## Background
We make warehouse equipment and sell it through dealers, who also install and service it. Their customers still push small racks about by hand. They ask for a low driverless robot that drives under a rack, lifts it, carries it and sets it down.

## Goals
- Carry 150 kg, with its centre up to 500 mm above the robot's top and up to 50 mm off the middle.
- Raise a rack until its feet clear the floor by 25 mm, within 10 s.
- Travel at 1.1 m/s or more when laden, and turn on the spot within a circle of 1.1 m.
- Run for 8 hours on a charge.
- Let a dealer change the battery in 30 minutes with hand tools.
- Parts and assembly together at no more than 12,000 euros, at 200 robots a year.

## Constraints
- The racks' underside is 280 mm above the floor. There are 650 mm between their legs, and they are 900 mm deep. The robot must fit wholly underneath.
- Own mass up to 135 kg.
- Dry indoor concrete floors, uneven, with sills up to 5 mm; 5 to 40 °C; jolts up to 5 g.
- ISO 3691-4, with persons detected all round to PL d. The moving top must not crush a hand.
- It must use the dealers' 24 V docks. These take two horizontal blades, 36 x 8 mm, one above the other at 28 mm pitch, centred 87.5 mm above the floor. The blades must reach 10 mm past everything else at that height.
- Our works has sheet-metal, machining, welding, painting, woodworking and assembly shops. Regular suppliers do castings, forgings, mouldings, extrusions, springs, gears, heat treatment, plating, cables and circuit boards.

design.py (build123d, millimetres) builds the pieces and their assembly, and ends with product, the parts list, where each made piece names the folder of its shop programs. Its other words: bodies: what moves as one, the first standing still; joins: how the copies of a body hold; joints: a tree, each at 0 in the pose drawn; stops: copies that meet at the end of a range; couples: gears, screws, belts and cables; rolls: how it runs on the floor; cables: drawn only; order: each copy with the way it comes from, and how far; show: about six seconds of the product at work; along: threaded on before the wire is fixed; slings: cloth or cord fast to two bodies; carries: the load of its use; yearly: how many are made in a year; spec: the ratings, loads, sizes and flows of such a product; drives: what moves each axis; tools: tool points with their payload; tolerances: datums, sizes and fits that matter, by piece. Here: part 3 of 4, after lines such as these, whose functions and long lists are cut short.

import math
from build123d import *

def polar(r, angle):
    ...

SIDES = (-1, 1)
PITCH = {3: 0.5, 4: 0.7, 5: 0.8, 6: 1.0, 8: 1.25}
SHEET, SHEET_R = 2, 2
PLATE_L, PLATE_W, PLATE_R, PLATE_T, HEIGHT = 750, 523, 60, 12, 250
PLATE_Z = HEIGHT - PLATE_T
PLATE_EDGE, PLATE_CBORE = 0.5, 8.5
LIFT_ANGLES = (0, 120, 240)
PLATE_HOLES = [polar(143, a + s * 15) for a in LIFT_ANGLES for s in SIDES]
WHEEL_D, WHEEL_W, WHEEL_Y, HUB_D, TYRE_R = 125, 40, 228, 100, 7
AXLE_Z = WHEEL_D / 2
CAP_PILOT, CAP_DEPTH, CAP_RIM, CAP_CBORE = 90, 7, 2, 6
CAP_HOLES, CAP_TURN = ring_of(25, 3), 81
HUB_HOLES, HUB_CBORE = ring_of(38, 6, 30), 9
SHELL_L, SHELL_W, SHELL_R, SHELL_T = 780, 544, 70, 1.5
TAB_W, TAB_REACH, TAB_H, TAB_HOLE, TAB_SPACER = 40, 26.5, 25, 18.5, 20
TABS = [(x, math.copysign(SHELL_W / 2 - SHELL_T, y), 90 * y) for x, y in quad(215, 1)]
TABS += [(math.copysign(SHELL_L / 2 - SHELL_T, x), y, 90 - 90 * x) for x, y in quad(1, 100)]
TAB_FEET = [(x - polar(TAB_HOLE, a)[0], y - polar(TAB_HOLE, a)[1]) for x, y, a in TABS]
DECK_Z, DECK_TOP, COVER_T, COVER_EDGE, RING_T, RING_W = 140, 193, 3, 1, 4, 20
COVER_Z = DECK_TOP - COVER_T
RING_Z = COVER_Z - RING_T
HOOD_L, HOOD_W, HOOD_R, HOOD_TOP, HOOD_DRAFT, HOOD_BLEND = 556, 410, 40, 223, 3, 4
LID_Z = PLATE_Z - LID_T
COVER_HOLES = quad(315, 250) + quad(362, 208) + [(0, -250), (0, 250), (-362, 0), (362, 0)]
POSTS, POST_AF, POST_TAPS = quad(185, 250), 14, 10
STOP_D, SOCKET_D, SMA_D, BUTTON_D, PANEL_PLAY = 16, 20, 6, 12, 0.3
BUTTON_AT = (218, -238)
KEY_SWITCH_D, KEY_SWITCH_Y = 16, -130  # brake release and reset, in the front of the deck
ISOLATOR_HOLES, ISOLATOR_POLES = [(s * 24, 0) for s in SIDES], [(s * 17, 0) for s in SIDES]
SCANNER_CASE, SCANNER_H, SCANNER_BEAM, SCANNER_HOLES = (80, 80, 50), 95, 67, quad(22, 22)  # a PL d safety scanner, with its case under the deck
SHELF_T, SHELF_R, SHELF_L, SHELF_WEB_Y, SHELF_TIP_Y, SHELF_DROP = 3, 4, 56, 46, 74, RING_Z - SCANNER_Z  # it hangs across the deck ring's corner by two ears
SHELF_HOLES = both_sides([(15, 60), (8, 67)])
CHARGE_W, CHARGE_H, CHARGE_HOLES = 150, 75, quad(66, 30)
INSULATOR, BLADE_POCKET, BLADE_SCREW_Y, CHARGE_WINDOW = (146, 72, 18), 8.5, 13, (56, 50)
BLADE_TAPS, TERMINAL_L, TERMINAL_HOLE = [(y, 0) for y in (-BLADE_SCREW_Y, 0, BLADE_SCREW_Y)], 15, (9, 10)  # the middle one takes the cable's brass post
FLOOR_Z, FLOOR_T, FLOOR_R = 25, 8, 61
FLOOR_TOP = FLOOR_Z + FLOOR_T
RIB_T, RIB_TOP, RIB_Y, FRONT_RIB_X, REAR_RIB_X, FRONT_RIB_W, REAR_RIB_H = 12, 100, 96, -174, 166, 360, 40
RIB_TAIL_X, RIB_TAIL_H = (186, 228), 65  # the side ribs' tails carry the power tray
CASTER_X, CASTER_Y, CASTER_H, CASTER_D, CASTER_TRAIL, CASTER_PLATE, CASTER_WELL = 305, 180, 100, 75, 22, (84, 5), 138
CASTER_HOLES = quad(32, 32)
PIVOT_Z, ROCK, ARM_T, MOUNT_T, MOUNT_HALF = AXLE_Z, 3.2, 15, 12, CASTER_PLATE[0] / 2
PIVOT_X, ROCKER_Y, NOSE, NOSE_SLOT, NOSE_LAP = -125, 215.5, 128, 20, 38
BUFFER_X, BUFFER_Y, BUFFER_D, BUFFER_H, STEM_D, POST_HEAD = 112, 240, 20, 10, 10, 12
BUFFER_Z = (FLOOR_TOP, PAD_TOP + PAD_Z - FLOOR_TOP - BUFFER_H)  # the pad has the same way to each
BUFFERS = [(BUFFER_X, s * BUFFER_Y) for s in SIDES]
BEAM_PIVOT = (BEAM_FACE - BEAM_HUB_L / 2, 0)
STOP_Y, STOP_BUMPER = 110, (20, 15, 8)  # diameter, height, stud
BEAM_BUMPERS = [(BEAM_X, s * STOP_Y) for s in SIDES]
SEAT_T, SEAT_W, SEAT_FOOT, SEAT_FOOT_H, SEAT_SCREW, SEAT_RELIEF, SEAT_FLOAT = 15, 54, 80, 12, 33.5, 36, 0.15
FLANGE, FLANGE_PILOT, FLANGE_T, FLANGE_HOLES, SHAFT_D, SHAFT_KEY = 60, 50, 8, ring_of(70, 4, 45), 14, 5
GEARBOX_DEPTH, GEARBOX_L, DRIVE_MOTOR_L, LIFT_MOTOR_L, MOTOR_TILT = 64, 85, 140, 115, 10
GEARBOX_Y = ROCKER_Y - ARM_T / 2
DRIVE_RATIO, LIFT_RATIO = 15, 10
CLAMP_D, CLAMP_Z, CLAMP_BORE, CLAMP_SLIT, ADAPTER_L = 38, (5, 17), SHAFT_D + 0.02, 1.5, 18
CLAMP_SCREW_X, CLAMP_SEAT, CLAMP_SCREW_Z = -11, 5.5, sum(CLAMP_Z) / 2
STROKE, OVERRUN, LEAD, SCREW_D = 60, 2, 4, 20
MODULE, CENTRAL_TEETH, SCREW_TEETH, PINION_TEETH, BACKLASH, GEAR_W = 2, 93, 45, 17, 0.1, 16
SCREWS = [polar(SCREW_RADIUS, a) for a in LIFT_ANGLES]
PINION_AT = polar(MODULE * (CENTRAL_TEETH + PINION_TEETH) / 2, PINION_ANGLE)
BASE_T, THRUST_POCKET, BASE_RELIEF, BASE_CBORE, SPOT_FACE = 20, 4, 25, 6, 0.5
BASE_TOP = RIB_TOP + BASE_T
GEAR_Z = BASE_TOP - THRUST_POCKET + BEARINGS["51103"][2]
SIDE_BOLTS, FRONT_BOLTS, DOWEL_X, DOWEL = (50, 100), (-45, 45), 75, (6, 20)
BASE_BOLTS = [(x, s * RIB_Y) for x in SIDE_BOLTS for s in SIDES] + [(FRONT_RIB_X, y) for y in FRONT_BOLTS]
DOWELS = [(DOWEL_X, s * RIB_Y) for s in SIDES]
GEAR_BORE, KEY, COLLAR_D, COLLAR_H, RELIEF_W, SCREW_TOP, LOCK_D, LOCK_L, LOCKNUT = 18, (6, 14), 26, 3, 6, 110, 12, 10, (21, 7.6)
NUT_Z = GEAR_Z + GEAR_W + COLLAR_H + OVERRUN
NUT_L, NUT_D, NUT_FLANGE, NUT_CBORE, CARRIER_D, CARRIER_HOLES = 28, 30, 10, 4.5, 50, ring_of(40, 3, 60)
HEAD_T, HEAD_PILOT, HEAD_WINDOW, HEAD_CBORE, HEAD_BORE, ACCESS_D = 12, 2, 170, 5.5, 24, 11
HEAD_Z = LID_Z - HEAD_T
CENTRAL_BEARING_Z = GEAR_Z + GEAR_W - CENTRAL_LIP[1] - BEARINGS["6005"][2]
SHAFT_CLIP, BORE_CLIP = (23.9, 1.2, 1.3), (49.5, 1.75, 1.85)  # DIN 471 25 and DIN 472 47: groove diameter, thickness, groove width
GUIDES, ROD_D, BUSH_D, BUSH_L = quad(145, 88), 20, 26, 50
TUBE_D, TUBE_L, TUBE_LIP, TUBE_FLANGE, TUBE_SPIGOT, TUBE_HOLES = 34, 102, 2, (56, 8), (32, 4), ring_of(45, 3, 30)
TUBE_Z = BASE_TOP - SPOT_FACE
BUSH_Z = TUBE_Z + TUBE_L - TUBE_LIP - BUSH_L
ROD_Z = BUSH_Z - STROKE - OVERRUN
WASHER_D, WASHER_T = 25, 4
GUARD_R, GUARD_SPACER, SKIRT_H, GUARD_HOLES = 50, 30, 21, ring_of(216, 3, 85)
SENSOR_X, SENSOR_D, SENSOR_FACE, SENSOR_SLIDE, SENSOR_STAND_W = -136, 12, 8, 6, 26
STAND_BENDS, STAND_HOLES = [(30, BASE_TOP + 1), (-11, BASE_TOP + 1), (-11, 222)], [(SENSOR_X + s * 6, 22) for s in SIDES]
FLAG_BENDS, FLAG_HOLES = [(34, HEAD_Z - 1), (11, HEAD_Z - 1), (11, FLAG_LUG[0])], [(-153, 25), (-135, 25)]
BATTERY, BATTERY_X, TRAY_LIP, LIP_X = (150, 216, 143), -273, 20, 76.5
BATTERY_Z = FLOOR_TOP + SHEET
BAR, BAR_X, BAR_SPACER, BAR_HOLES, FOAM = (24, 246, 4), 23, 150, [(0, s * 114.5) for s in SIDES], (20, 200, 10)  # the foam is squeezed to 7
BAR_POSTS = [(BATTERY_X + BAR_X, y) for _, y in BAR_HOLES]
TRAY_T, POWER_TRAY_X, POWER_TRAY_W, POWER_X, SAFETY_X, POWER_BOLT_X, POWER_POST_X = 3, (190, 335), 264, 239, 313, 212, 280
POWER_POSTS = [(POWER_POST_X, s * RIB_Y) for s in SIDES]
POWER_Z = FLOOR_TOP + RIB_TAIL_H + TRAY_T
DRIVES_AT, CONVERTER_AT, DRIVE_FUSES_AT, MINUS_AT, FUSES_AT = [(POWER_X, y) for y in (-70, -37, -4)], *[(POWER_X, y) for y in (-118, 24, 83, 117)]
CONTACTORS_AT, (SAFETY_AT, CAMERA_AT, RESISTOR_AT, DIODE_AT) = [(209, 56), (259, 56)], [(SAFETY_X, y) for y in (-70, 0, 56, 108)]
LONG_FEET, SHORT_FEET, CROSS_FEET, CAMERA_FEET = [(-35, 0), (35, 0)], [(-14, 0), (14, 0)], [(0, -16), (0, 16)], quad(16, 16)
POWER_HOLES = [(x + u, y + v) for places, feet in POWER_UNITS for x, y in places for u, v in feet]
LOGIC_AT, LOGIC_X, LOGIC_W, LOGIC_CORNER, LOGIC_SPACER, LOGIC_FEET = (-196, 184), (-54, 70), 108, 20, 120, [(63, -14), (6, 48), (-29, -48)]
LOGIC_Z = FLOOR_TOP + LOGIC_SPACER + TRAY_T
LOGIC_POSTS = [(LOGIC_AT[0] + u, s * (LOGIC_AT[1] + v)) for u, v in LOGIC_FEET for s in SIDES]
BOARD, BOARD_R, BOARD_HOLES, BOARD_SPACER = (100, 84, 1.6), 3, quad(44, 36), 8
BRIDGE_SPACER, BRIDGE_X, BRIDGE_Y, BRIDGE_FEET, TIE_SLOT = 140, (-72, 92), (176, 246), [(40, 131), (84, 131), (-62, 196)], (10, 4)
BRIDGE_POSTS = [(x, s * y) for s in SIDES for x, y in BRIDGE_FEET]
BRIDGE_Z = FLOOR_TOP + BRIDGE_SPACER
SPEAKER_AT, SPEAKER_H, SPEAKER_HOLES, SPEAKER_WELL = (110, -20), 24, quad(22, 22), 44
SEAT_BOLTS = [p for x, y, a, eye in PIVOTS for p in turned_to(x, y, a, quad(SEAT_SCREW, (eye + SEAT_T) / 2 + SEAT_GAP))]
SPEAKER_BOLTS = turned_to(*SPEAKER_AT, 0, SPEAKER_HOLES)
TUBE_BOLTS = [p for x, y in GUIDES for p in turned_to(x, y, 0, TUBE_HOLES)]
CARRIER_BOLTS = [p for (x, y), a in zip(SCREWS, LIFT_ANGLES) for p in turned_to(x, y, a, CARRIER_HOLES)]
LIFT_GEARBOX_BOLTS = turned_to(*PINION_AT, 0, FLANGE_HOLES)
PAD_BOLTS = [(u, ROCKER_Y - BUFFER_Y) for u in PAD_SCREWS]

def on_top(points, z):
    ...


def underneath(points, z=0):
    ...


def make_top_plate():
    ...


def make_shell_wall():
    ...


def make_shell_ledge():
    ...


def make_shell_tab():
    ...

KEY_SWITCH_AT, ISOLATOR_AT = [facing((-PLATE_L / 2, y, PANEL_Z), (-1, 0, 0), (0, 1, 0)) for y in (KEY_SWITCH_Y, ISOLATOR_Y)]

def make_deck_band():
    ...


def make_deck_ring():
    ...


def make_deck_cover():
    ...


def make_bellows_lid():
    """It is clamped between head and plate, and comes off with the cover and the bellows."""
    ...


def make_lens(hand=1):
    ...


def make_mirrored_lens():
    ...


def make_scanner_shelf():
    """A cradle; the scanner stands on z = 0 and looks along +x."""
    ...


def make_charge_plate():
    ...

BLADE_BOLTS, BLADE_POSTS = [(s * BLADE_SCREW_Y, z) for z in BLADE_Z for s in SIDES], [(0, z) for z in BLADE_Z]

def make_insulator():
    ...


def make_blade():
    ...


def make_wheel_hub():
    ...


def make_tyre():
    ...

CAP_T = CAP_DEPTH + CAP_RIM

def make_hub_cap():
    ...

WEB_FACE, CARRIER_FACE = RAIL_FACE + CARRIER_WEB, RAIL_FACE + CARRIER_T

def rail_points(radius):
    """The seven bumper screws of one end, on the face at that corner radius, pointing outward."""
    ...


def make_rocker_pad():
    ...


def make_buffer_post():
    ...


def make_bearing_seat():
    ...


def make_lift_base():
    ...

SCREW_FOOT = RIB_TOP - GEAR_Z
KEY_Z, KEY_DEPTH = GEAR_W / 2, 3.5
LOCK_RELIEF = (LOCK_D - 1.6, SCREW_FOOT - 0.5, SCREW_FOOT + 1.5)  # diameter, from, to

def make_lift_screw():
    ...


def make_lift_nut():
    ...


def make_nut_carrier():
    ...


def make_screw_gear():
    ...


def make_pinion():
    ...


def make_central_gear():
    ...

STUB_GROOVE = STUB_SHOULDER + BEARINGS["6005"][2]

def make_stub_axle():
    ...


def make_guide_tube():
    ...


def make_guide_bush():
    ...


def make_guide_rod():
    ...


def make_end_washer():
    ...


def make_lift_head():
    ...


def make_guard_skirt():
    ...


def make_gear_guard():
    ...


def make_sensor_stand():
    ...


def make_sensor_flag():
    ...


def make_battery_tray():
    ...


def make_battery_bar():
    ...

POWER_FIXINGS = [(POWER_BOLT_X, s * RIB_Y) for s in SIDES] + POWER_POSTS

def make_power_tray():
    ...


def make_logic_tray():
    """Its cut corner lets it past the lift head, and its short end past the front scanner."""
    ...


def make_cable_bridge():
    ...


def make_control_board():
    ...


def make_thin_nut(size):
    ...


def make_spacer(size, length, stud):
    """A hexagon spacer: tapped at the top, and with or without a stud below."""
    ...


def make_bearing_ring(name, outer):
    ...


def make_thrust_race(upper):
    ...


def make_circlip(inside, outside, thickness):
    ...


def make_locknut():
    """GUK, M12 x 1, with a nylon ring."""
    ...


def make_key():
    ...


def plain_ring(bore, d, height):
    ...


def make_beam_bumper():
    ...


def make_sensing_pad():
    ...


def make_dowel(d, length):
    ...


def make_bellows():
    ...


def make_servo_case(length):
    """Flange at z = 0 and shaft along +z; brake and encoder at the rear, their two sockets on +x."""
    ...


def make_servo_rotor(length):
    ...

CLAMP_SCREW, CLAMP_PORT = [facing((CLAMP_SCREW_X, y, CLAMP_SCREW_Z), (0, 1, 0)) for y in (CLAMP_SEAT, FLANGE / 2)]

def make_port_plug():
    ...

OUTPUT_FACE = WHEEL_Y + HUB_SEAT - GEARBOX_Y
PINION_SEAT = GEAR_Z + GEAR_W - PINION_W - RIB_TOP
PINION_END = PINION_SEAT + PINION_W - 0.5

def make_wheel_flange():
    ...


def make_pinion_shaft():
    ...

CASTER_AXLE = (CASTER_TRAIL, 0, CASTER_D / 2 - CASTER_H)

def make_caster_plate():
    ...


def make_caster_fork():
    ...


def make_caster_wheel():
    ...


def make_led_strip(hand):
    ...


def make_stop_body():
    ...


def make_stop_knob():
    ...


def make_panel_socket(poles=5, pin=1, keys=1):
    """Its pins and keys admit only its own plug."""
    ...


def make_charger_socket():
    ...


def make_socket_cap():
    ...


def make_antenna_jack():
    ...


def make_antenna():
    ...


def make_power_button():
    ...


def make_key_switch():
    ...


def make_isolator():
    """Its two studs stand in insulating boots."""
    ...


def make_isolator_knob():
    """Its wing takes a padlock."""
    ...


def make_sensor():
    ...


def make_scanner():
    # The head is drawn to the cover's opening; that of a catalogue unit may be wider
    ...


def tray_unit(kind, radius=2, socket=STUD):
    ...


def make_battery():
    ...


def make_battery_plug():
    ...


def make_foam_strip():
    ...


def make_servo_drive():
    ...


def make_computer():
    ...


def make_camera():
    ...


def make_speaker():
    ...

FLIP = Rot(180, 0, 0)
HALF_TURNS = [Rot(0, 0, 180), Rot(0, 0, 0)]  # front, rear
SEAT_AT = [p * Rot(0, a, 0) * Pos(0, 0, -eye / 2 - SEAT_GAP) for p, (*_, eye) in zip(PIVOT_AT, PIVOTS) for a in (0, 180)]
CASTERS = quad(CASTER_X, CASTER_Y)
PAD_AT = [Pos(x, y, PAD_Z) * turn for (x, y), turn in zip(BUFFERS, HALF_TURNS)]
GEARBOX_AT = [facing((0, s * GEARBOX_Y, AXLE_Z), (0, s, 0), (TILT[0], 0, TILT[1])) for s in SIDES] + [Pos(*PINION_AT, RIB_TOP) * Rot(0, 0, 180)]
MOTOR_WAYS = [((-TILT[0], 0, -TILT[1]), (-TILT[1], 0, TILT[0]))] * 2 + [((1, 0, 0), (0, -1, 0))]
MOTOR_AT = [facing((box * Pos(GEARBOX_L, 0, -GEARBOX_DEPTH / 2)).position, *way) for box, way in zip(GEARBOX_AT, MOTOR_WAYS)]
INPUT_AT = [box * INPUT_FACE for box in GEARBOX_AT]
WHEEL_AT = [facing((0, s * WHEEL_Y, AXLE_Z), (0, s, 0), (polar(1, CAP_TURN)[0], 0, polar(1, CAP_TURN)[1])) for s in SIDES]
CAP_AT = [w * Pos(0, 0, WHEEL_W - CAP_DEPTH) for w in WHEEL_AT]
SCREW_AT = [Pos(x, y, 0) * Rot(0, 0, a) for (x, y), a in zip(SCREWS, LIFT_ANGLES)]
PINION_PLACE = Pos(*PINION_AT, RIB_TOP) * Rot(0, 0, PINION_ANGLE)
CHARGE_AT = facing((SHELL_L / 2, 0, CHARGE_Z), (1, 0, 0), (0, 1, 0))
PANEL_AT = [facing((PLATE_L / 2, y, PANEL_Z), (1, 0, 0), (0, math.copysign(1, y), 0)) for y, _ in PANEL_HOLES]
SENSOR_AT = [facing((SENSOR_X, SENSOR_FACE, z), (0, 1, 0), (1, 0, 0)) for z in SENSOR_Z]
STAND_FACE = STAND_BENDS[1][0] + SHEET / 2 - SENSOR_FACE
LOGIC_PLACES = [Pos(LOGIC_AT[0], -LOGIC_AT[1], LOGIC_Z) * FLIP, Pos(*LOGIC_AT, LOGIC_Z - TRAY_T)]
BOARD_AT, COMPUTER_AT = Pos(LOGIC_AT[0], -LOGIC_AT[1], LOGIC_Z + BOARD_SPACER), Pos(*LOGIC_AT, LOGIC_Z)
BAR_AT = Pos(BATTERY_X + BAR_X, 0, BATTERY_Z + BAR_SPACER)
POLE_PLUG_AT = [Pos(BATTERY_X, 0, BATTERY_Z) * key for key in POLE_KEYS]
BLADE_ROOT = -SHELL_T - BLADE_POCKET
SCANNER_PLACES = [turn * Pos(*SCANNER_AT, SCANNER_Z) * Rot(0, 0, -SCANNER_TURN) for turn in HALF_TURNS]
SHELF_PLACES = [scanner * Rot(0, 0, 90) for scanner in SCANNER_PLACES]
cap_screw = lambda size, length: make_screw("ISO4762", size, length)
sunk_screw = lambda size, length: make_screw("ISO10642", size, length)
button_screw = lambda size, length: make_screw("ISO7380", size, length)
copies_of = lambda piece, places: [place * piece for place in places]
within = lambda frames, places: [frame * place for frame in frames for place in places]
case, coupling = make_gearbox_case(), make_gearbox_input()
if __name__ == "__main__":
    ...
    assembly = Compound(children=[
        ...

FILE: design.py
        *copies_of(make_beam_bumper(), on_top(BEAM_BUMPERS, FLOOR_TOP)),  # Beam bumper
        *copies_of(make_bearing_seat(), SEAT_AT),  # Bearing seat
        *copies_of(make_bearing_ring("6004", False), within(SEAT_AT, [FLIP])),  # Pivot inner ring
        *copies_of(make_bearing_ring("6004", True), within(SEAT_AT, [FLIP])),  # Pivot outer ring
        *copies_of(cap_screw(6, 20), on_top(SEAT_BOLTS, FLOOR_TOP + SEAT_FOOT_H)),  # Seat screw
        *copies_of(make_rocker_pad(), PAD_AT),  # Rocker pad
        *copies_of(cap_screw(6, 20), within(PAD_AT, underneath(PAD_BOLTS))),  # Pad screw
        *copies_of(make_buffer_post(), on_top(BUFFERS, FLOOR_TOP)),  # Buffer post
        *copies_of(sunk_screw(5, 20), underneath(BUFFERS, FLOOR_Z)),  # Stem screw
        *copies_of(plain_ring(STEM_D - 0.3, BUFFER_D, BUFFER_H), [Pos(x, y, z) for x, y in BUFFERS for z in BUFFER_Z]),  # Buffer
        *copies_of(make_caster_plate(), on_top(CASTERS, CASTER_H)),  # Caster plate
        *copies_of(make_caster_fork(), on_top(CASTERS, CASTER_H)),  # Caster fork
        *copies_of(make_caster_wheel(), within(on_top(CASTERS, CASTER_H), [Pos(CASTER_AXLE)])),  # Caster wheel
        *copies_of(cap_screw(8, 16), within(on_top(CASTERS, CASTER_H), underneath(CASTER_HOLES, -CASTER_PLATE[1]))),  # Caster screw
        *copies_of(case, GEARBOX_AT[:2]),  # Drive gearbox
        *copies_of(coupling, INPUT_AT[:2]),  # Drive gearbox input
        *copies_of(make_wheel_flange(), within(WHEEL_AT, [Pos(0, 0, GEARBOX_Y - WHEEL_Y)])),  # Drive gearbox output
        *copies_of(make_servo_case(DRIVE_MOTOR_L), MOTOR_AT[:2]),  # Drive motor
        *copies_of(make_servo_rotor(DRIVE_MOTOR_L), INPUT_AT[:2]),  # Drive rotor
        *copies_of(cap_screw(5, 16), within(MOTOR_AT, underneath(FLANGE_HOLES, -FLANGE_T))),  # Motor screw
        *copies_of(cap_screw(5, 16), within(INPUT_AT, [CLAMP_SCREW])),  # Clamp screw
        *copies_of(make_port_plug(), within(INPUT_AT, [CLAMP_PORT])),  # Port plug
        *copies_of(cap_screw(5, 25), within(GEARBOX_AT[:2], on_top(FLANGE_HOLES, ARM_T)) + on_top(LIFT_GEARBOX_BOLTS, BASE_TOP - BASE_CBORE)),  # Gearbox screw
        *copies_of(make_wheel_hub(), WHEEL_AT),  # Wheel hub
        *copies_of(make_tyre(), WHEEL_AT),  # Tyre
        *copies_of(cap_screw(5, 25), within(CAP_AT, on_top(HUB_HOLES, -HUB_CBORE))),  # Wheel screw
        *copies_of(make_hub_cap(), CAP_AT),  # Hub cap
        *copies_of(cap_screw(5, 12), within(CAP_AT, on_top(CAP_HOLES, CAP_T - CAP_CBORE))),  # Cap screw
        Pos(0, 0, RIB_TOP) * make_lift_base(),  # Lift base-1
        *copies_of(make_dowel(*DOWEL), on_top(DOWELS, RIB_TOP - DOWEL[1] / 2)),  # Dowel
        *copies_of(cap_screw(6, 30), on_top(BASE_BOLTS, BASE_TOP)),  # Base screw
        GEARBOX_AT[2] * case,  # Lift gearbox-1
        INPUT_AT[2] * coupling,  # Lift gearbox input-1
        PINION_PLACE * make_pinion_shaft(),  # Lift gearbox output-1
        MOTOR_AT[2] * make_servo_case(LIFT_MOTOR_L),  # Lift motor-1
        INPUT_AT[2] * make_servo_rotor(LIFT_MOTOR_L),  # Lift rotor-1
        PINION_PLACE * Pos(0, 0, PINION_SEAT) * make_pinion(),  # Pinion-1
        Pos(0, 0, BASE_TOP) * make_stub_axle(),  # Stub axle-1
        Pos(0, 0, GEAR_Z) * make_central_gear(),  # Central gear-1
        Pos(0, 0, CENTRAL_BEARING_Z) * make_bearing_ring("6005", False),  # Central inner ring-1
        Pos(0, 0, CENTRAL_BEARING_Z) * make_bearing_ring("6005", True),  # Central outer ring-1
        Pos(0, 0, CENTRAL_BEARING_Z - BORE_CLIP[1]) * make_circlip(42, *BORE_CLIP[:2]),  # Bore circlip-1
        Pos(0, 0, BASE_TOP + STUB_GROOVE) * make_circlip(SHAFT_CLIP[0], 30, SHAFT_CLIP[1]),  # Shaft circlip-1
        *copies_of(make_lift_screw(), within(SCREW_AT, [Pos(0, 0, GEAR_Z)])),  # Lift screw
        *copies_of(make_screw_gear(), within(SCREW_AT, [Pos(0, 0, GEAR_Z)])),  # Screw gear
        *copies_of(make_key(), within(SCREW_AT, [Pos(GEAR_BORE / 2 - KEY_DEPTH, 0, GEAR_Z + KEY_Z)])),  # Key
        *copies_of(make_thrust_race(False), on_top(SCREWS, BASE_TOP - THRUST_POCKET)),  # Thrust lower race
        *copies_of(make_thrust_race(True), on_top(SCREWS, BASE_TOP - THRUST_POCKET)),  # Thrust upper race
        *copies_of(make_bearing_ring("6201", False), on_top(SCREWS, RIB_TOP)),  # Screw inner ring
        *copies_of(make_bearing_ring("6201", True), on_top(SCREWS, RIB_TOP)),  # Screw outer ring
        *copies_of(make_locknut(), on_top(SCREWS, RIB_TOP)),  # Locknut
        *copies_of(make_lift_nut(), within(SCREW_AT, [Pos(0, 0, NUT_Z)])),  # Lift nut
        *copies_of(make_nut_carrier(), within(SCREW_AT, [Pos(0, 0, NUT_Z + NUT_FLANGE)])),  # Nut carrier
        *copies_of(cap_screw(4, 12), underneath(CARRIER_BOLTS, NUT_Z + NUT_CBORE)),  # Nut screw
        *copies_of(make_guide_tube(), on_top(GUIDES, TUBE_Z)),  # Guide tube
        *copies_of(cap_screw(5, 25), on_top(TUBE_BOLTS, TUBE_Z + TUBE_FLANGE[1])),  # Tube screw
        *copies_of(make_guide_bush(), on_top(GUIDES, BUSH_Z)),  # Guide bush
        *copies_of(make_guide_rod(), on_top(GUIDES, ROD_Z)),  # Guide rod
        *copies_of(make_end_washer(), underneath(GUIDES, ROD_Z) + on_top([PINION_AT], GEAR_Z + GEAR_W)),  # End washer
        *copies_of(sunk_screw(5, 16), underneath(GUIDES, ROD_Z - WASHER_T) + on_top([PINION_AT], GEAR_Z + GEAR_W + WASHER_T)),  # End screw
        Pos(0, 0, HEAD_Z) * make_lift_head(),  # Lift head-1
        *copies_of(cap_screw(4, 12), on_top(CARRIER_BOLTS, LID_Z - HEAD_CBORE)),  # Carrier screw
        *copies_of(cap_screw(5, 16), on_top(GUIDES, LID_Z - HEAD_CBORE)),  # Rod screw
        *copies_of(make_spacer(4, GUARD_SPACER, 8), on_top(GUARD_HOLES, BASE_TOP)),  # Guard spacer
        Pos(0, 0, BASE_TOP + GUARD_SPACER) * make_gear_guard(),  # Gear guard-1
        Pos(0, 0, BASE_TOP + GUARD_SPACER - SKIRT_H) * make_guard_skirt(),  # Guard skirt-1
        *copies_of(cap_screw(4, 10), on_top(GUARD_HOLES, BASE_TOP + GUARD_SPACER + SHELL_T)),  # Guard screw
        *copies_of(make_spacer(5, BRIDGE_SPACER, 7), on_top(BRIDGE_POSTS, FLOOR_TOP)),  # Bridge spacer
        *copies_of(make_cable_bridge(), [Pos(0, 0, BRIDGE_Z + TRAY_T) * FLIP, Pos(0, 0, BRIDGE_Z)]),  # Cable bridge
        *copies_of(cap_screw(5, 12), on_top(BRIDGE_POSTS, BRIDGE_Z + TRAY_T)),  # Bridge screw
        Pos(0, 0, 0) * make_sensor_stand(),  # Sensor stand-1
        *copies_of(cap_screw(4, 10), on_top(STAND_HOLES, BASE_TOP + SHEET)),  # Stand screw
        *copies_of(make_sensor(), SENSOR_AT),  # Limit sensor
        *copies_of(make_thin_nut(SENSOR_D), within(SENSOR_AT, [Pos(0, 0, STAND_FACE), Pos(0, 0, STAND_FACE - SHEET) * FLIP])),  # Sensor nut
        Pos(0, 0, 0) * make_sensor_flag(),  # Sensor flag-1
        *copies_of(cap_screw(4, 10), underneath(FLAG_HOLES, HEAD_Z - SHEET)),  # Flag screw
        Pos(0, 0, PLATE_Z) * make_top_plate(),  # Top plate-1
        Pos(0, 0, PLATE_Z) * make_sensing_pad(),  # Sensing pad-1
        *copies_of(cap_screw(8, 16), on_top(PLATE_HOLES, HEIGHT - PLATE_CBORE)),  # Plate screw
        Pos(BATTERY_X, 0, FLOOR_TOP) * make_battery_tray(),  # Battery tray-1
        *copies_of(make_spacer(6, BAR_SPACER, 10), on_top(BAR_POSTS, BATTERY_Z)),  # Bar spacer
        Pos(BATTERY_X, 0, BATTERY_Z) * make_battery(),  # Battery-1
        *copies_of(make_battery_plug(), POLE_PLUG_AT),  # Battery plug
        BAR_AT * make_battery_bar(),  # Battery bar-1
        BAR_AT * make_foam_strip(),  # Foam strip-1
        *copies_of(cap_screw(6, 12), within([BAR_AT], on_top(BAR_HOLES, BAR[2]))),  # Bar screw
        Pos(*SPEAKER_AT, FLOOR_TOP) * make_speaker(),  # Speaker-1
        *copies_of(cap_screw(4, 10), on_top(SPEAKER_BOLTS, FLOOR_TOP + 3)),  # Speaker screw
        *copies_of(make_spacer(5, RIB_TAIL_H, 7), on_top(POWER_POSTS, FLOOR_TOP)),  # Power spacer
        Pos(0, 0, POWER_Z - TRAY_T) * make_power_tray(),  # Power tray-1
        *copies_of(make_servo_drive(), on_top(DRIVES_AT, POWER_Z)),  # Servo drive
        Pos(*CONVERTER_AT, POWER_Z) * tray_unit("converter"),  # Converter-1
        Pos(*FUSES_AT, POWER_Z) * tray_unit("fuses", 4),  # Main fuse-1
        Pos(*DRIVE_FUSES_AT, POWER_Z) * tray_unit("drive fuses", 4),  # Drive fuse-1
        *copies_of(tray_unit("contactor", 16), on_top(CONTACTORS_AT, POWER_Z)),  # Contactor
        Pos(*RESISTOR_AT, POWER_Z) * tray_unit("resistor"),  # Precharge resistor-1
        Pos(*DIODE_AT, POWER_Z) * tray_unit("diode"),  # Charge diode-1
        Pos(*MINUS_AT, POWER_Z) * tray_unit("minus"),  # Minus post-1
        Pos(*SAFETY_AT, POWER_Z) * tray_unit("safety"),  # Safety controller-1
        Pos(*CAMERA_AT, POWER_Z) * make_camera(),  # Floor camera-1
        *copies_of(button_screw(4, 10), underneath(POWER_HOLES, POWER_Z - TRAY_T)),  # Unit screw
        *copies_of(cap_screw(5, 12), on_top(POWER_FIXINGS, POWER_Z) + on_top(LOGIC_POSTS, LOGIC_Z)),  # Tray screw
        *copies_of(make_spacer(5, LOGIC_SPACER, 7), on_top(LOGIC_POSTS, FLOOR_TOP)),  # Tray spacer
        *copies_of(make_logic_tray(), LOGIC_PLACES),  # Logic tray
        *copies_of(make_spacer(3, BOARD_SPACER, 0), within([BOARD_AT], on_top(BOARD_HOLES, -BOARD_SPACER))),  # Board spacer
        BOARD_AT * make_control_board(),  # Control board-1
        *copies_of(button_screw(3, 6), within([BOARD_AT], underneath(BOARD_HOLES, -BOARD_SPACER - TRAY_T) + on_top(BOARD_HOLES, BOARD[2]))),  # Board screw
        COMPUTER_AT * make_computer(),  # Computer-1
        *copies_of(button_screw(3, 8), within([COMPUTER_AT], underneath(BOARD_HOLES, -TRAY_T))),  # Computer screw
        Pos(0, 0, 0) * make_shell_wall(),  # Shell wall-1
        Pos(0, 0, 0) * make_shell_ledge(),  # Shell ledge-1
        *copies_of(make_shell_tab(), [Pos(x, y, FLOOR_TOP + TAB_SPACER) * Rot(0, 0, a) for x, y, a in TABS]),  # Shell tab
        *copies_of(make_spacer(5, TAB_SPACER, 7), on_top(TAB_FEET, FLOOR_TOP)),  # Shell spacer
        *copies_of(cap_screw(5, 12), on_top(TAB_FEET, FLOOR_TOP + TAB_SPACER + SHEET)),  # Shell screw
        CHARGE_AT * make_charge_plate(),  # Charge plate-1
        CHARGE_AT * Pos(0, 0, -SHELL_T) * make_insulator(),  # Insulator-1
        *copies_of(make_blade(), within([CHARGE_AT], on_top(BLADE_POSTS, BLADE_ROOT))),  # Charge blade
        *copies_of(make_spacer(4, TERMINAL_L, 8), within([CHARGE_AT], underneath(BLADE_POSTS, BLADE_ROOT))),  # Blade post
        *copies_of(cap_screw(4, 10), within([CHARGE_AT], underneath(BLADE_POSTS, BLADE_ROOT - TERMINAL_L))),  # Lug screw
        *copies_of(cap_screw(4, 16), within([CHARGE_AT], underneath(BLADE_BOLTS, -SHELL_T - INSULATOR[2]))),  # Blade screw
        *copies_of(button_screw(4, 16), within([CHARGE_AT], on_top(CHARGE_HOLES, SHEET))),  # Charge screw
        Pos(0, 0, 0) * make_deck_band(),  # Deck band-1
        Pos(0, 0, RING_Z) * make_deck_ring(),  # Deck ring-1
        *copies_of(sunk_screw(4, 12), on_top(POSTS, COVER_Z)),  # Deck screw
        *copies_of(make_lens(), HALF_TURNS),  # Lens
        *copies_of(make_mirrored_lens(), HALF_TURNS),  # Mirrored lens
        *copies_of(make_led_strip(1), HALF_TURNS),  # LED strip
        *copies_of(make_led_strip(-1), HALF_TURNS),  # Mirrored LED strip
        PANEL_AT[0] * make_stop_body(),  # Stop switch-1
        PANEL_AT[0] * make_stop_knob(),  # Stop knob-1
        PANEL_AT[0] * Pos(0, 0, -SHEET) * FLIP * make_thin_nut(STOP_D),  # Stop nut-1
        KEY_SWITCH_AT * make_key_switch(),  # Key switch-1
        KEY_SWITCH_AT * Pos(0, 0, -SHEET) * FLIP * make_thin_nut(KEY_SWITCH_D),  # Key switch nut-1
        ISOLATOR_AT * make_isolator(),  # Isolator-1
        ISOLATOR_AT * make_isolator_knob(),  # Isolator knob-1
        *copies_of(button_screw(4, 10), within([ISOLATOR_AT], on_top(ISOLATOR_HOLES, 0))),  # Isolator screw
        PANEL_AT[1] * make_panel_socket(),  # Panel socket-1
        PANEL_AT[2] * make_charger_socket(),  # Charger socket-1
        *copies_of(make_socket_cap(), PANEL_AT[1:3]),  # Socket cap
        *copies_of(make_thin_nut(SOCKET_D), within(PANEL_AT[1:3], [Pos(0, 0, -SHEET) * FLIP])),  # Socket nut
        *copies_of(make_antenna_jack(), PANEL_AT[3:]),  # Antenna jack
        *copies_of(make_thin_nut(SMA_D), within(PANEL_AT[3:], [Pos(0, 0, -SHEET) * FLIP])),  # Jack nut
        *copies_of(make_antenna(), PANEL_AT[3:]),  # Antenna
        *copies_of(make_scanner_shelf(), SHELF_PLACES),  # Scanner shelf
        *copies_of(make_scanner(), SCANNER_PLACES),  # Scanner
        *copies_of(button_screw(4, 10), within(SHELF_PLACES, underneath(SCANNER_HOLES, -SHELF_T))),  # Scanner screw
        *copies_of(button_screw(3, 6), within(SHELF_PLACES, underneath(SHELF_HOLES, SHELF_DROP - SHELF_T))),  # Shelf screw
        Pos(0, 0, COVER_Z) * make_deck_cover(),  # Deck cover-1
        *copies_of(sunk_screw(3, 6), on_top(COVER_HOLES, DECK_TOP)),  # Cover screw
        Pos(0, 0, HOOD_TOP) * make_bellows(),  # Bellows-1
        Pos(0, 0, LID_Z) * make_bellows_lid(),  # Bellows lid-1
        Pos(*BUTTON_AT, DECK_TOP) * make_power_button(),  # Power button-1
        Pos(*BUTTON_AT, COVER_Z) * FLIP * make_thin_nut(BUTTON_D),  # Button nut-1
    ])


# ---------------------------------------------------------------- the product
def named(piece, *numbers):
    return [f"{piece}-{k}" for k in numbers]


def run(piece, count, group=0):
    """The copies of a piece in one of its like groups."""
    return named(piece, *range(group * count + 1, (group + 1) * count + 1))


def made(name, material, finish, **more):
    return {name: {"folder": name.lower().replace(" ", "_"), "material": material, "finish": finish, **more}}


def unit(label, finish, material, grams, *threads, **more):
    return {"bought": label, "finish": finish, "material": material, "grams": grams, **({"threads": list(threads)} if threads else {}), **more}


def thread(male, d, start, end, pitch=None):
    return {"male": male, "d": d, "pitch": pitch or PITCH[d], "from": list(start), "to": list(end)}


def taps(d, places, z0, z1):
    return [thread(False, d, (x, y, z0), (x, y, z1)) for x, y in places]


def stud(d, z0, z1, pitch=None):
    return thread(True, d, (0, 0, z0), (0, 0, z1), pitch)

def spacer(size, length, stud_length, finish="zinc steel", material="steel"):
    threads = taps(size, [(0, 0)], length, max(length - 12, 0)) + ([stud(size, 0, -stud_length)] if stud_length else [])
    return unit(f"{material} hexagon spacer M{size} x {length}", finish, material, round(length * size * size / 60, 1), *threads)


def put(copies, way=(0, 0, 1), travel=40, **more):
    return {"put": [copies] if isinstance(copies, str) else copies, "from": list(way), "travel": travel, **more}


def first(*copies):
    return {"put": list(copies)}


def group(name, *steps):
    return {"group": name, "steps": list(steps)}


BELOW, REAR, FRONT = (0, 0, -1), (1, 0, 0), (-1, 0, 0)
HANDS = ("left", "right")
STEEL, TURNING_STEEL, BLACK, GREY, ZINC = "mild steel S235", "free-cutting steel 11SMnPb30", "#1b1b1b paint", "#b4b5b7 paint", "zinc steel"
ALUMINIUM, BLACKENED = "aluminium 6061-T6", "blackened steel"
DRIVE_SERVO = "brushless servo motor 24 V 400 W, 1.27 N m at 3000 rpm, with spring brake and 2500-line encoder"
LIFT_SERVO = "brushless servo motor 24 V 200 W, 0.64 N m at 3000 rpm, with spring brake and 2500-line encoder"
DRIVE_BOX = f"right-angle planetary gearbox 60, {DRIVE_RATIO}:1, sealed flange output on paired bearings"
LIFT_BOX = f"right-angle planetary gearbox 60, {LIFT_RATIO}:1, keyed shaft"
CASTER = "twin-wheel swivel caster 75, 100 kg"
STOP, MAIN_SWITCH = "emergency stop button 16 mm, latching, two NC contacts 24 V 3 A", "battery isolator switch 48 V 100 A, 250 A for 10 s, lockable, with terminal boots"
PACK = "lithium iron phosphate battery 24 V 40 Ah, 60 A, 120 A for 10 s, with 100 A fuse, protection board (BMS), thermistor and two keyed, touch-proof plugs"
SOCKET_THREADS = stud(SOCKET_D, 0, -15, 1), stud(SOCKET_D - 2, 4, 9, 1)
GEARBOX_TAPS = taps(5, FLANGE_HOLES, 0, -14) + [thread(False, 5, (GEARBOX_L, y, z - GEARBOX_DEPTH / 2), (GEARBOX_L - 12, y, z - GEARBOX_DEPTH / 2)) for y, z in FLANGE_HOLES]
CLAMP_TAP = thread(False, 5, *[(CLAMP_SCREW_X, y, CLAMP_SCREW_Z) for y in (-CLAMP_SLIT / 2, -round(math.sqrt((CLAMP_D / 2) ** 2 - CLAMP_SCREW_X ** 2), 1))])
# Every screw that turns, rocks or holds a buffer, bearing, gearbox or scanner shelf is set with medium threadlocker.
STANDARD = {
    "ISO4762 M4x10": ["Guard screw", "Lug screw", "Stand screw", "Flag screw", "Speaker screw"], "ISO4762 M4x12": ["Nut screw", "Carrier screw"],
    "ISO4762 M4x16": ["Blade screw"], "ISO4762 M5x12": ["Shell screw", "Cap screw", "Tray screw", "Bridge screw"], "ISO4762 M5x16": ["Motor screw", "Clamp screw", "Rod screw"],
    "ISO4762 M5x25": ["Gearbox screw", "Wheel screw", "Tube screw"], "ISO4762 M6x12": ["Bar screw"], "ISO4762 M6x20": ["Seat screw", "Pad screw"], "ISO4762 M6x30": ["Base screw"],
    "ISO4762 M8x16": ["Caster screw", "Plate screw"],
    "ISO10642 M3x6": ["Cover screw"], "ISO10642 M3x8": ["Edge screw"], "ISO10642 M4x12": ["Deck screw"], "ISO10642 M5x16": ["End screw"], "ISO10642 M5x20": ["Stem screw"], "ISO10642 M6x16": ["Post screw"],
    "ISO7380 M3x6": ["Board screw", "Shelf screw"], "ISO7380 M3x8": ["Computer screw"], "ISO7380 M4x10": ["Unit screw", "Isolator screw", "Scanner screw"], "ISO7380 M4x16": ["Charge screw"],
    "ISO4035 M6x0.75": ["Jack nut"], "ISO4035 M12x1": ["Sensor nut", "Button nut"], "ISO4035 M16x1": ["Stop nut", "Key switch nut"], "ISO4035 M20x1": ["Socket nut"], "ISO2338 6x20": ["Dowel"], "ISO2338 6x16": ["Seat dowel"],
    "BEARING 6004": ["Pivot inner ring", "Pivot outer ring"], "BEARING 6201": ["Screw inner ring", "Screw outer ring"], "BEARING 6005": ["Central inner ring", "Central outer ring"],
}
BRIGHT_SCREWS = ("Charge screw",)

pieces = {
    **made("Floor plate", STEEL, BLACK), **made("Side rib", STEEL, BLACK), **made("Front rib", STEEL, BLACK), **made("Rear rib", STEEL, BLACK),
    **made("Bumper rail", STEEL, BLACK), **made("Wheel arch", STEEL, BLACK), **made("Deck post", TURNING_STEEL, ZINC),
    **made("Rocker", STEEL, BLACK), **made("Front caster mount", STEEL, BLACK), **made("Rocker pad", STEEL, ZINC), **made("Buffer post", TURNING_STEEL, ZINC),
    **made("Cross beam", STEEL, BLACK), **made("Beam hub", "structural steel S355", BLACK), **made("Rear caster mount", STEEL, BLACK),
    **made("Pivot pin", "steel C45", BLACKENED), **made("Beam pin", "steel C45", BLACKENED), **made("Bearing seat", STEEL, BLACKENED),
    **made("Wheel hub", ALUMINIUM, "aluminium"), **made("Tyre", "TPU", "#262626 rubber"), **made("Hub cap", ALUMINIUM, "#cfcfcb paint"),
    **made("Lift base", ALUMINIUM, "aluminium"), **made("Lift screw", "steel C45", "steel", threads=[stud(LOCK_D, LOCK_RELIEF[1], SCREW_FOOT - LOCK_L, 1)]),
    **made("Lift nut", "phosphor bronze", "bronze"), **made("Nut carrier", STEEL, BLACKENED),
    **made("Pinion", "steel C45", BLACKENED), **made("Central gear", "steel C45", BLACKENED), **made("Screw gear", "steel C45", BLACKENED), **made("Stub axle", "steel C45", BLACKENED),
    **made("Guide tube", STEEL, BLACKENED), **made("Guide bush", "phosphor bronze", "bronze"), **made("Guide rod", "hardened shaft steel", "steel"), **made("End washer", TURNING_STEEL, ZINC),
    **made("Lift head", STEEL, BLACKENED), **made("Gear guard", "steel DC01", ZINC), **made("Guard skirt", "steel DC01", ZINC), **made("Sensor stand", "steel DC01", ZINC), **made("Sensor flag", "steel DC01", ZINC),
    **made("Top plate", ALUMINIUM, "#706d69 paint"), **made("Bellows lid", "aluminium 5052-H32", BLACK),
    **made("Battery tray", "steel DC01", ZINC), **made("Battery bar", STEEL, ZINC),
    **made("Power tray", "aluminium 5052-H32", "aluminium"), **made("Logic tray", "aluminium 5052-H32", "aluminium"), **made("Cable bridge", "aluminium 5052-H32", "aluminium"), **made("Control board", "FR4", "green plastic"),
    **made("Shell wall", "steel DC01", GREY), **made("Shell ledge", "steel DC01", GREY), **made("Shell tab", "steel DC01", GREY),
    **made("Charge plate", "stainless steel 304", "stainless steel"), **made("Insulator", "acetal (POM)", "black plastic"), **made("Charge blade", "brass C360", "brass"),
    **made("Deck band", "steel DC01", BLACK), **made("Deck ring", STEEL, BLACK), **made("Deck cover", "ABS", "#1b1b1b plastic"),
    **made("Lens", "acrylic", "white plastic"), **made("Mirrored lens", "acrylic", "white plastic"), **made("Scanner shelf", "structural steel S355", BLACK),
    **{name: {"bought": label, **({"finish": "stainless steel"} if name in BRIGHT_SCREWS else {})} for label, names in STANDARD.items() for name in names},
    "Edge carrier": unit("aluminium C-rail 22 x 5 for a contact edge, bent to shape and countersunk", BLACK, "aluminium", 260),
    "Contact edge": unit("safety contact edge 22 x 11 with clip-in foot and 8k2 end resistor", "#262423 rubber", "rubber", 310),
    "Bellows": unit("pleated lift-table bellows 550 x 404, 13.5 to 100 high, coated polyester", "#1b1b1b rubber", "fabric", 220),
    "Sensing pad": unit("self-adhesive pressure-sensitive safety pad, 5 thick, cut to shape, with plug-in lead and 8k2 end resistor", "#1b1b1b rubber", "foam", 420),
    "Beam bumper": unit("polyurethane bumper 20 x 15 with an M6 stud, 90 Shore A", "black rubber", "TPU", 12, stud(6, 0, -STOP_BUMPER[2])),
    "Cable bush": unit("push-in rubber grommet for a 6 mm hole", "black rubber", "rubber", 0.3),
    "Port plug": unit("push-in rubber blanking plug for a 9.5 mm hole", "black rubber", "rubber", 0.5),
    "Buffer": unit("polyurethane buffer ring 20 x 10 x 10, 90 Shore A", "black rubber", "TPU", 3),
    "Foam strip": unit("self-adhesive EPDM foam strip 20 x 10", "black rubber", "foam", 6),
    "Caster plate": unit(CASTER, ZINC, "steel", 380), "Caster fork": unit(CASTER, ZINC, "steel", 350), "Caster wheel": unit(CASTER, "#303030 plastic", "PA6", 260),
    "Drive motor": unit(DRIVE_SERVO, BLACK, "aluminium", 1400), "Drive rotor": unit(DRIVE_SERVO, "steel", "steel", 400),
    "Lift motor": unit(LIFT_SERVO, BLACK, "aluminium", 1100), "Lift rotor": unit(LIFT_SERVO, "steel", "steel", 300),
    "Drive gearbox": unit(DRIVE_BOX, "aluminium", "aluminium", 1300, *GEARBOX_TAPS), "Drive gearbox input": unit(DRIVE_BOX, "steel", "steel", 150, CLAMP_TAP),
    "Drive gearbox output": unit(DRIVE_BOX, "steel", "steel", 490, *taps(5, HUB_HOLES, OUTPUT_FACE, OUTPUT_FACE - 12)),
    "Lift gearbox": unit(LIFT_BOX, "aluminium", "aluminium", 1200, *GEARBOX_TAPS), "Lift gearbox input": unit(LIFT_BOX, "steel", "steel", 150, CLAMP_TAP),
    "Lift gearbox output": unit(LIFT_BOX, "steel", "steel", 290, *taps(5, [(0, 0)], PINION_END, PINION_END - 14)),
    "Thrust lower race": unit("thrust ball bearing 51103", "steel", "steel", 15), "Thrust upper race": unit("thrust ball bearing 51103", "steel", "steel", 10),
    "Bore circlip": unit("circlip DIN 472 47 x 1.75", BLACKENED, "spring steel", 7, flexible=True), "Shaft circlip": unit("circlip DIN 471 25 x 1.2", BLACKENED, "spring steel", 2, flexible=True),
    "Key": unit("parallel key DIN 6885 A 6 x 6 x 14", "steel", "steel", 3), "Locknut": unit("self-locking shaft nut GUK M12 x 1", ZINC, "steel", 10, thread(False, LOCK_D, (0, 0, 0), (0, 0, -LOCKNUT[1]), 1)),
    "Bridge spacer": spacer(5, BRIDGE_SPACER, 7), "Guard spacer": spacer(4, GUARD_SPACER, 8), "Tray spacer": spacer(5, LOGIC_SPACER, 7), "Power spacer": spacer(5, RIB_TAIL_H, 7),
    "Shell spacer": spacer(5, TAB_SPACER, 7), "Board spacer": spacer(3, BOARD_SPACER, 0), "Bar spacer": spacer(6, BAR_SPACER, 10), "Blade post": spacer(4, TERMINAL_L, 8, "brass", "brass"),
    "Limit sensor": unit("inductive proximity sensor M12, 24 V PNP, 4 mm", "chrome", "brass", 25, stud(SENSOR_D, 0, -38, 1)),
    "Battery": unit(PACK, "#2b5797 paint", "steel", 10500), "Battery plug": unit(PACK, "#e07a1f plastic", "PA6", 30),
    "Isolator": unit(MAIN_SWITCH, "black plastic", "PA6", 130, *taps(4, ISOLATOR_HOLES, -SHEET, -SHEET - 10)), "Isolator knob": unit(MAIN_SWITCH, "#c21f2b plastic", "PA6", 4),
    "Floor camera": unit("code-reading camera 24 V 3 W with ring light, reading distance 100", BLACK, "aluminium", 110, *taps(4, CAMERA_FEET, 0, 8)),
    "Speaker": unit("voice speaker 24 V 2 W", "black plastic", "ABS", 70),
    "Servo drive": unit("servo drive 24 V, 22 A, 55 A peak, CAN, with logic supply, quick-stop, two-channel STO, encoder signal output, brake output and brake release input", "#3a3d42 paint", "aluminium", 300, *taps(4, LONG_FEET, 0, 8)),
    "Converter": unit("isolated DC-DC converter 24 V to 24 V 120 W with two fused outputs and remote switch", "aluminium", "aluminium", 240, *taps(4, LONG_FEET, 0, 8)),
    "Main fuse": unit("fuse box 32 V with fuses of 80, 7.5, 3, 20 and 30 A", "#c0281e plastic", "PA6", 150, *taps(4, LONG_FEET, 0, 8)),
    "Drive fuse": unit("fuse box 32 V with slow fuses of 40, 20 and 40 A", "#c0281e plastic", "PA6", 110, *taps(4, LONG_FEET, 0, 8)),
    "Contactor": unit("DC contactor 150 A with mirror contact, coil 24 V 3 W", "black plastic", "PA6", 190, *taps(4, SHORT_FEET, 0, 8)),
    "Precharge resistor": unit("aluminium-clad resistor 10 ohm 50 W", "brass", "aluminium", 35, *taps(4, CROSS_FEET, 0, 8)),
    "Charge diode": unit("two-channel ideal-diode module 36 V 40 A", "black plastic", "PA6", 50, *taps(4, CROSS_FEET, 0, 8)),
    "Minus post": unit("insulated bus bar with seven studs, 150 A", "black plastic", "PA6", 90, *taps(4, LONG_FEET, 0, 8)),
    "Safety controller": unit("safety controller 24 V 4 W, PL e, with two-axis speed monitor, two-channel OSSD, 8k2 edge and contactor feedback inputs, timed outputs, and three pairs of field-select outputs for each of two scanners", "#e3b505 plastic", "PC", 200, *taps(4, CROSS_FEET, 0, 8)),
    "Key switch": unit("key switch 16 mm, release - run - reset (spring return), 24 V 3 A", "chrome", "brass", 30, stud(KEY_SWITCH_D, 0, -16, 1)),
    "Computer": unit("fanless navigation computer 24 V 15 W with radio and inertial sensor", "#3a3d42 paint", "aluminium", 420, *taps(3, BOARD_HOLES, 0, 8)),
    "Scanner": unit("safety laser scanner 80 x 80 x 95, Type 3 (IEC 61496), PL d, SIL 2, 270 degrees, 60 ms, two OSSD outputs, three complementary pairs of field inputs, 24 V 6 W", "#141414 plastic", "PC", 500, *taps(4, SCANNER_HOLES, 0, 8)),
    "LED strip": unit("LED strip 24 V 1 W in a PVC sleeve", "white plastic", "PVC", 9), "Mirrored LED strip": unit("LED strip 24 V 1 W in a PVC sleeve, other hand", "white plastic", "PVC", 9),
    "Stop switch": unit(STOP, "chrome", "brass", 25, stud(STOP_D, 0, -16, 1)), "Stop knob": unit(STOP, "#c21f2b plastic", "PC", 6),
    "Panel socket": unit("round signal socket M20, one key, 5 shrouded poles, 30 V 2 A", "chrome", "zinc", 30, *SOCKET_THREADS),
    "Charger socket": unit("round power socket M20, three keys, 2 shrouded poles, 60 V 20 A", "chrome", "zinc", 32, *SOCKET_THREADS),
    "Socket cap": unit("tethered dust cap M18 x 1", "black plastic", "PA6", 3, thread(False, SOCKET_D - 2, (0, 0, 4), (0, 0, 9), 1)),
    "Antenna jack": unit("SMA bulkhead jack", "brass", "brass", 6, stud(SMA_D, 0, -12, 0.75), stud(SMA_D, 4, 11, 0.75)),
    "Antenna": unit("hinged rod antenna 2.4 GHz, SMA", "black plastic", "ABS", 9, thread(False, SMA_D, (0, 0, 4), (0, 0, 12), 0.75)),
    "Power button": unit("momentary push button switch 12 mm, two NO contacts 24 V 2 A, with plug-in lead", BLACK, "aluminium", 8, stud(BUTTON_D, 0, -20, 1)),
}


def caster_parts(k):
    """What of a caster stays with the arm that it is screwed to."""
    return [f"Caster plate-{k + 1}", *run("Caster screw", 4, k)]


# Rockers and cross beam stand on a wheel at each end, so the load and the floor set their angles
bodies = {"frame": []}
joints, couples, stops, joins = [], [], [], []
for k, (hand, s) in enumerate(zip(HANDS, SIDES)):
    n = k + 1
    bodies[f"{hand} rocker"] = [f"Rocker-{n}", f"Rocker pad-{n}", f"Drive gearbox-{n}", f"Drive motor-{n}", f"Port plug-{n}", *run("Motor screw", 4, k), *run("Gearbox screw", 4, k),
                                f"Pivot pin-{n}", *run("Pivot inner ring", 2, k), *run("Pad screw", 2, k), f"Front caster mount-{n}", *caster_parts(k)]
    bodies[f"{hand} wheel"] = [f"Drive gearbox output-{n}", f"Wheel hub-{n}", f"Tyre-{n}", f"Hub cap-{n}", *run("Wheel screw", 6, k), *run("Cap screw", 3, k)]
    bodies[f"{hand} rotor"] = [f"Drive rotor-{n}", f"Drive gearbox input-{n}", f"Clamp screw-{n}"]
    joints += [
        {"name": f"{hand} rocker", "type": "hinge", "on": "frame", "moves": f"{hand} rocker", "at": [PIVOT_X, s * ROCKER_Y, PIVOT_Z], "axis": [0, 1, 0], "range": [-ROCK, ROCK], "holds_by": "load"},
        {"name": f"{hand} wheel", "type": "hinge", "on": f"{hand} rocker", "moves": f"{hand} wheel", "at": [0, s * (WHEEL_Y + WHEEL_W / 2), AXLE_Z], "axis": [0, -1, 0]},
        {"name": f"{hand} rotor", "type": "hinge", "on": f"{hand} rocker", "moves": f"{hand} rotor", "at": list(MOTOR_AT[k].position), "axis": list(MOTOR_WAYS[k][0])},
    ]
    couples.append({"follows": f"{hand} rotor", "drive": f"{hand} wheel", "ratio": s * DRIVE_RATIO, "between": [f"Drive gearbox input-{n}", f"Drive gearbox output-{n}"], "unit": True})
    stops += [{"joint": f"{hand} rocker", "at": -way * ROCK, "between": [f"Rocker pad-{n}", buffer]} for way, buffer in zip(SIDES, run("Buffer", 2, k))]
    joins += [[f"Tyre-{n}", f"Wheel hub-{n}", "overmould"], [f"Front caster mount-{n}", f"Rocker-{n}", "weld"], [f"Pivot pin-{n}", f"Rocker-{n}", "press"]]
    joins += [[ring, f"Pivot pin-{n}", "press"] for ring in run("Pivot inner ring", 2, k)] + [[buffer, f"Buffer post-{n}", "press"] for buffer in run("Buffer", 2, k)]
bodies["cross beam"] = ["Cross beam-1", "Beam hub-1", "Beam pin-1", *run("Pivot inner ring", 2, 2), *run("Rear caster mount", 2), *caster_parts(2), *caster_parts(3)]
joints.append({"name": "cross beam", "type": "hinge", "on": "frame", "moves": "cross beam", "at": [*BEAM_PIVOT, PIVOT_Z], "axis": [1, 0, 0], "range": [-ROCK, ROCK], "holds_by": "load"})
stops += [{"joint": "cross beam", "at": -s * ROCK, "between": ["Cross beam-1", bumper]} for s, bumper in zip(SIDES, run("Beam bumper", 2))]
joins += [[c, "Cross beam-1", "weld"] for c in ["Beam hub-1", *run("Rear caster mount", 2)]] + [[c, "Beam pin-1", "press"] for c in ["Beam hub-1", *run("Pivot inner ring", 2, 2)]]
for n, ((x, y), arm) in enumerate(zip(CASTERS, ("left rocker", "right rocker", "cross beam", "cross beam")), 1):
    bodies[f"swivel {n}"], bodies[f"caster {n}"] = [f"Caster fork-{n}"], [f"Caster wheel-{n}"]
    joints += [
        {"name": f"swivel {n}", "type": "hinge", "on": arm, "moves": f"swivel {n}", "at": [x, y, CASTER_H - 10], "axis": [0, 0, 1]},
        {"name": f"caster {n}", "type": "hinge", "on": f"swivel {n}", "moves": f"caster {n}", "at": [x + CASTER_TRAIL, y, CASTER_D / 2], "axis": [0, -1, 0]},
    ]
bodies["platform"] = ["Top plate-1", "Sensing pad-1", "Bellows lid-1", "Lift head-1", "Sensor flag-1", *run("Plate screw", 6), *run("Flag screw", 2), *run("Lift nut", 3), *run("Nut carrier", 3), *run("Nut screw", 9), *run("Carrier screw", 9),
                      *run("Guide rod", 4), *run("Rod screw", 4), *run("End washer", 4), *run("End screw", 4)]
bodies["central gear"] = ["Central gear-1", "Central outer ring-1", "Bore circlip-1"]
bodies["pinion"] = ["Pinion-1", "Lift gearbox output-1", "End washer-5", "End screw-5"]
bodies["lift rotor"] = ["Lift rotor-1", "Lift gearbox input-1", "Clamp screw-3"]
joints += [
    {"name": "lift", "type": "slide", "on": "frame", "moves": "platform", "at": [0, 0, BUSH_Z + BUSH_L / 2], "axis": [0, 0, 1], "range": [0, STROKE]},
    {"name": "central gear", "type": "hinge", "on": "frame", "moves": "central gear", "at": [0, 0, GEAR_Z], "axis": [0, 0, 1]},
    {"name": "pinion", "type": "hinge", "on": "frame", "moves": "pinion", "at": [*PINION_AT, RIB_TOP], "axis": [0, 0, 1]},
    {"name": "lift rotor", "type": "hinge", "on": "frame", "moves": "lift rotor", "at": list(MOTOR_AT[2].position), "axis": [1, 0, 0]},
]
for n, (x, y) in enumerate(SCREWS, 1):
    bodies[f"screw {n}"] = [f"{piece}-{n}" for piece in ("Lift screw", "Screw gear", "Key", "Thrust upper race", "Screw inner ring", "Locknut")]
    joints.append({"name": f"screw {n}", "type": "hinge", "on": "frame", "moves": f"screw {n}", "at": [x, y, RIB_TOP + 5], "axis": [0, 0, 1]})
    joins += [[f"Screw inner ring-{n}", f"Lift screw-{n}", "press"]]
couples += [
    {"follows": "screw 1", "drive": "lift", "ratio": -360 / LEAD, "between": ["Lift screw-1", "Lift nut-1"]},
    {"follows": "central gear", "drive": "screw 1", "ratio": -SCREW_TEETH / CENTRAL_TEETH, "between": ["Central gear-1", "Screw gear-1"]},
    *[{"follows": f"screw {n}", "drive": "central gear", "ratio": -CENTRAL_TEETH / SCREW_TEETH, "between": [f"Screw gear-{n}", "Central gear-1"]} for n in (2, 3)],
    {"follows": "pinion", "drive": "central gear", "ratio": -CENTRAL_TEETH / PINION_TEETH, "between": ["Pinion-1", "Central gear-1"]},
    {"follows": "lift rotor", "drive": "pinion", "ratio": LIFT_RATIO, "between": ["Lift gearbox input-1", "Lift gearbox output-1"], "unit": True},
]
# Frame, rockers and cross beam are MIG welded, the ledge, the deck ring and the guard's skirt TIG stitched and ground, the shell's tabs spot welded.
# The beads aren't drawn
joins += [[c, "Floor plate-1", "weld"] for c in [*run("Side rib", 2), "Front rib-1", "Rear rib-1", *run("Bumper rail", 2), *run("Wheel arch", 2)]]
joins += [[side, cross, "weld"] for side in run("Side rib", 2) for cross in ("Front rib-1", "Rear rib-1")]
joins += [[c, "Shell wall-1", "weld"] for c in ["Shell ledge-1", *run("Shell tab", 8)]] + [["Deck ring-1", "Deck band-1", "weld"], ["Guard skirt-1", "Gear guard-1", "weld"]]
joins += [j for n in (1, 2) for j in ([f"Cable bush-{n}", f"Bumper rail-{n}", "press"], [f"Contact edge-{n}", f"Edge carrier-{n}", "snap"])]
joins += [[f"Guide bush-{n}", f"Guide tube-{n}", "press"] for n in range(1, 5)] + [[dowel, "Floor plate-1", "press"] for dowel in run("Seat dowel", 6)]
joins += [[f"Dowel-{n}", f"Side rib-{n}", "press"] for n in (1, 2)] + [["Bellows-1", "Deck cover-1", "glue"], ["Bellows-1", "Bellows lid-1", "glue"], ["Sensing pad-1", "Top plate-1", "glue"]]
joins += [["Stub axle-1", "Lift base-1", "press"], ["Central outer ring-1", "Central gear-1", "press"],
          ["Bore circlip-1", "Central gear-1", "snap"], ["Shaft circlip-1", "Stub axle-1", "snap"], ["Foam strip-1", "Battery bar-1", "glue"]]
# Each motor shaft is keyed and gripped by its gearbox's clamp hub, so no pressing force goes through the bearings of either
for k, (kind, n) in enumerate((("Drive", 1), ("Drive", 2), ("Lift", 1)), 1):
    joins += [[f"{kind} rotor-{n}", f"{kind} gearbox input-{n}", "clamp"], [f"Port plug-{k}", f"{kind} gearbox-{n}", "press"]]
joins += [j for lens, led in (("Lens", "LED strip"), ("Mirrored lens", "Mirrored LED strip")) for n in (1, 2) for j in ([f"{led}-{n}", "Deck band-1", "glue"], [f"{lens}-{n}", f"{led}-{n}", "glue"])]


def gearmotor(kind, n, k):
    back, side = [-v for v in MOTOR_WAYS[k][0]], Plane(INPUT_AT[k] * CLAMP_PORT).z_dir
    return group(f"gearmotor {k + 1}", first(*[f"{kind} gearbox{part}-{n}" for part in ("", " input", " output")]),
                 put([f"{kind} motor-{n}", f"{kind} rotor-{n}"], back), put(run("Motor screw", 4, k), back, 140), put(f"Clamp screw-{k + 1}", side), put(f"Port plug-{k + 1}", side, 10))


def pivot_steps(k, pin, flange_side):
    ends = zip((2 * k + 1, 2 * k + 2), ([-v for v in flange_side], flange_side))
    return [put(pin, flange_side, 80)] + [step for n, out in ends for step in (put([f"Pivot inner ring-{n}", f"Pivot outer ring-{n}"], out), put(f"Bearing seat-{n}", out))]


order = [first("Floor plate-1"), put(["Front rib-1", "Rear rib-1"]), put(run("Side rib", 2), travel=80),
         put("Bumper rail-1", FRONT, 320), put("Bumper rail-2", REAR, 320), put(run("Wheel arch", 2))]
for k, (way, s) in enumerate(zip((FRONT, REAR), SIDES)):
    order.append(put(f"Edge carrier-{k + 1}", way, 330))
    order += [put(screw, (s * out[0], s * out[1], 0), 12) for screw, (_, out) in zip(run("Edge screw", 7, k), rail_points(WEB_FACE))]
    order.append(put(f"Contact edge-{k + 1}", way, 330))
order += [put(run("Cable bush", 2), (0, 1, 0), 12), put(run("Dowel", 2)), put(run("Seat dowel", 6)), put("Speaker-1", travel=80), put(run("Speaker screw", 4)), put(run("Beam bumper", 2)),
          group("cross beam", first("Cross beam-1"), put("Beam hub-1", FRONT), put(run("Rear caster mount", 2), REAR), *pivot_steps(2, "Beam pin-1", REAR)),
          put("@cross beam", travel=100), put(run("Seat screw", 4, 2), travel=70)]
for k, (hand, s) in enumerate(zip(HANDS, SIDES)):
    n, out = k + 1, (0, s, 0)
    lower, upper = run("Buffer", 2, k)
    order += [
        gearmotor("Drive", n, k),
        group(f"{hand} rocker", first(f"Rocker-{n}"), put(f"Front caster mount-{n}", FRONT, 50), *pivot_steps(k, f"Pivot pin-{n}", (0, -1, 0)),
              put(f"Rocker pad-{n}", BELOW), put(run("Pad screw", 2, k), BELOW), put(f"@gearmotor {n}", (0, -s, 0)), put(run("Gearbox screw", 4, k), out)),
        put(lower), {"put": [f"@{hand} rocker"], "path": [[0, 0, 40], [0, -12 * s, 0], [0, 0, 120]]}, put(run("Seat screw", 4, k), travel=70),
        group(f"{hand} post", first(f"Buffer post-{n}"), put(upper, BELOW, 70)), put(f"@{hand} post", travel=60), put(f"Stem screw-{n}", BELOW),
        group(f"{hand} wheel", first(f"Wheel hub-{n}"), {"put": [f"Tyre-{n}"], "in_place": "poured"}), put(f"@{hand} wheel", out, 60),
        put(run("Wheel screw", 6, k), out), put(f"Hub cap-{n}", out), put(run("Cap screw", 3, k), out),
    ]
for k in range(4):
    order += [put([f"Caster {part}-{k + 1}" for part in ("plate", "fork", "wheel")], BELOW, 100), put(run("Caster screw", 4, k), BELOW, 100)]
order += [
    put(run("Deck post", 4)), put(run("Post screw", 4), BELOW), put(run("Bridge spacer", 6), travel=120), put(run("Cable bridge", 2)), put(run("Bridge screw", 6)),
    put("Battery tray-1", travel=100), put(run("Bar spacer", 2), travel=100),
    gearmotor("Lift", 1, 2),
    group("central gear", first("Central gear-1"), put(["Central inner ring-1", "Central outer ring-1"], BELOW), put("Bore circlip-1", BELOW)),
    *[group(f"screw {n}", first(f"Lift screw-{n}"), put(f"Key-{n}", (*polar(1, a), 0), 15), put(f"Screw gear-{n}", BELOW, 60)) for n, a in enumerate(LIFT_ANGLES, 1)],
    *[group(f"nut {n}", first(f"Nut carrier-{n}"), put(f"Lift nut-{n}", BELOW), put(run("Nut screw", 3, n - 1), BELOW)) for n in (1, 2, 3)],
    *[group(f"guide {n}", first(f"Guide tube-{n}"), put(f"Guide bush-{n}", BELOW, 110), put(f"Guide rod-{n}", travel=120), put(f"End washer-{n}", BELOW), put(f"End screw-{n}", BELOW)) for n in range(1, 5)],
    group("guard", first("Gear guard-1"), put("Guard skirt-1", BELOW)),
    group("head", first("Lift head-1"), put("Sensor flag-1", BELOW), put(run("Flag screw", 2), BELOW)),
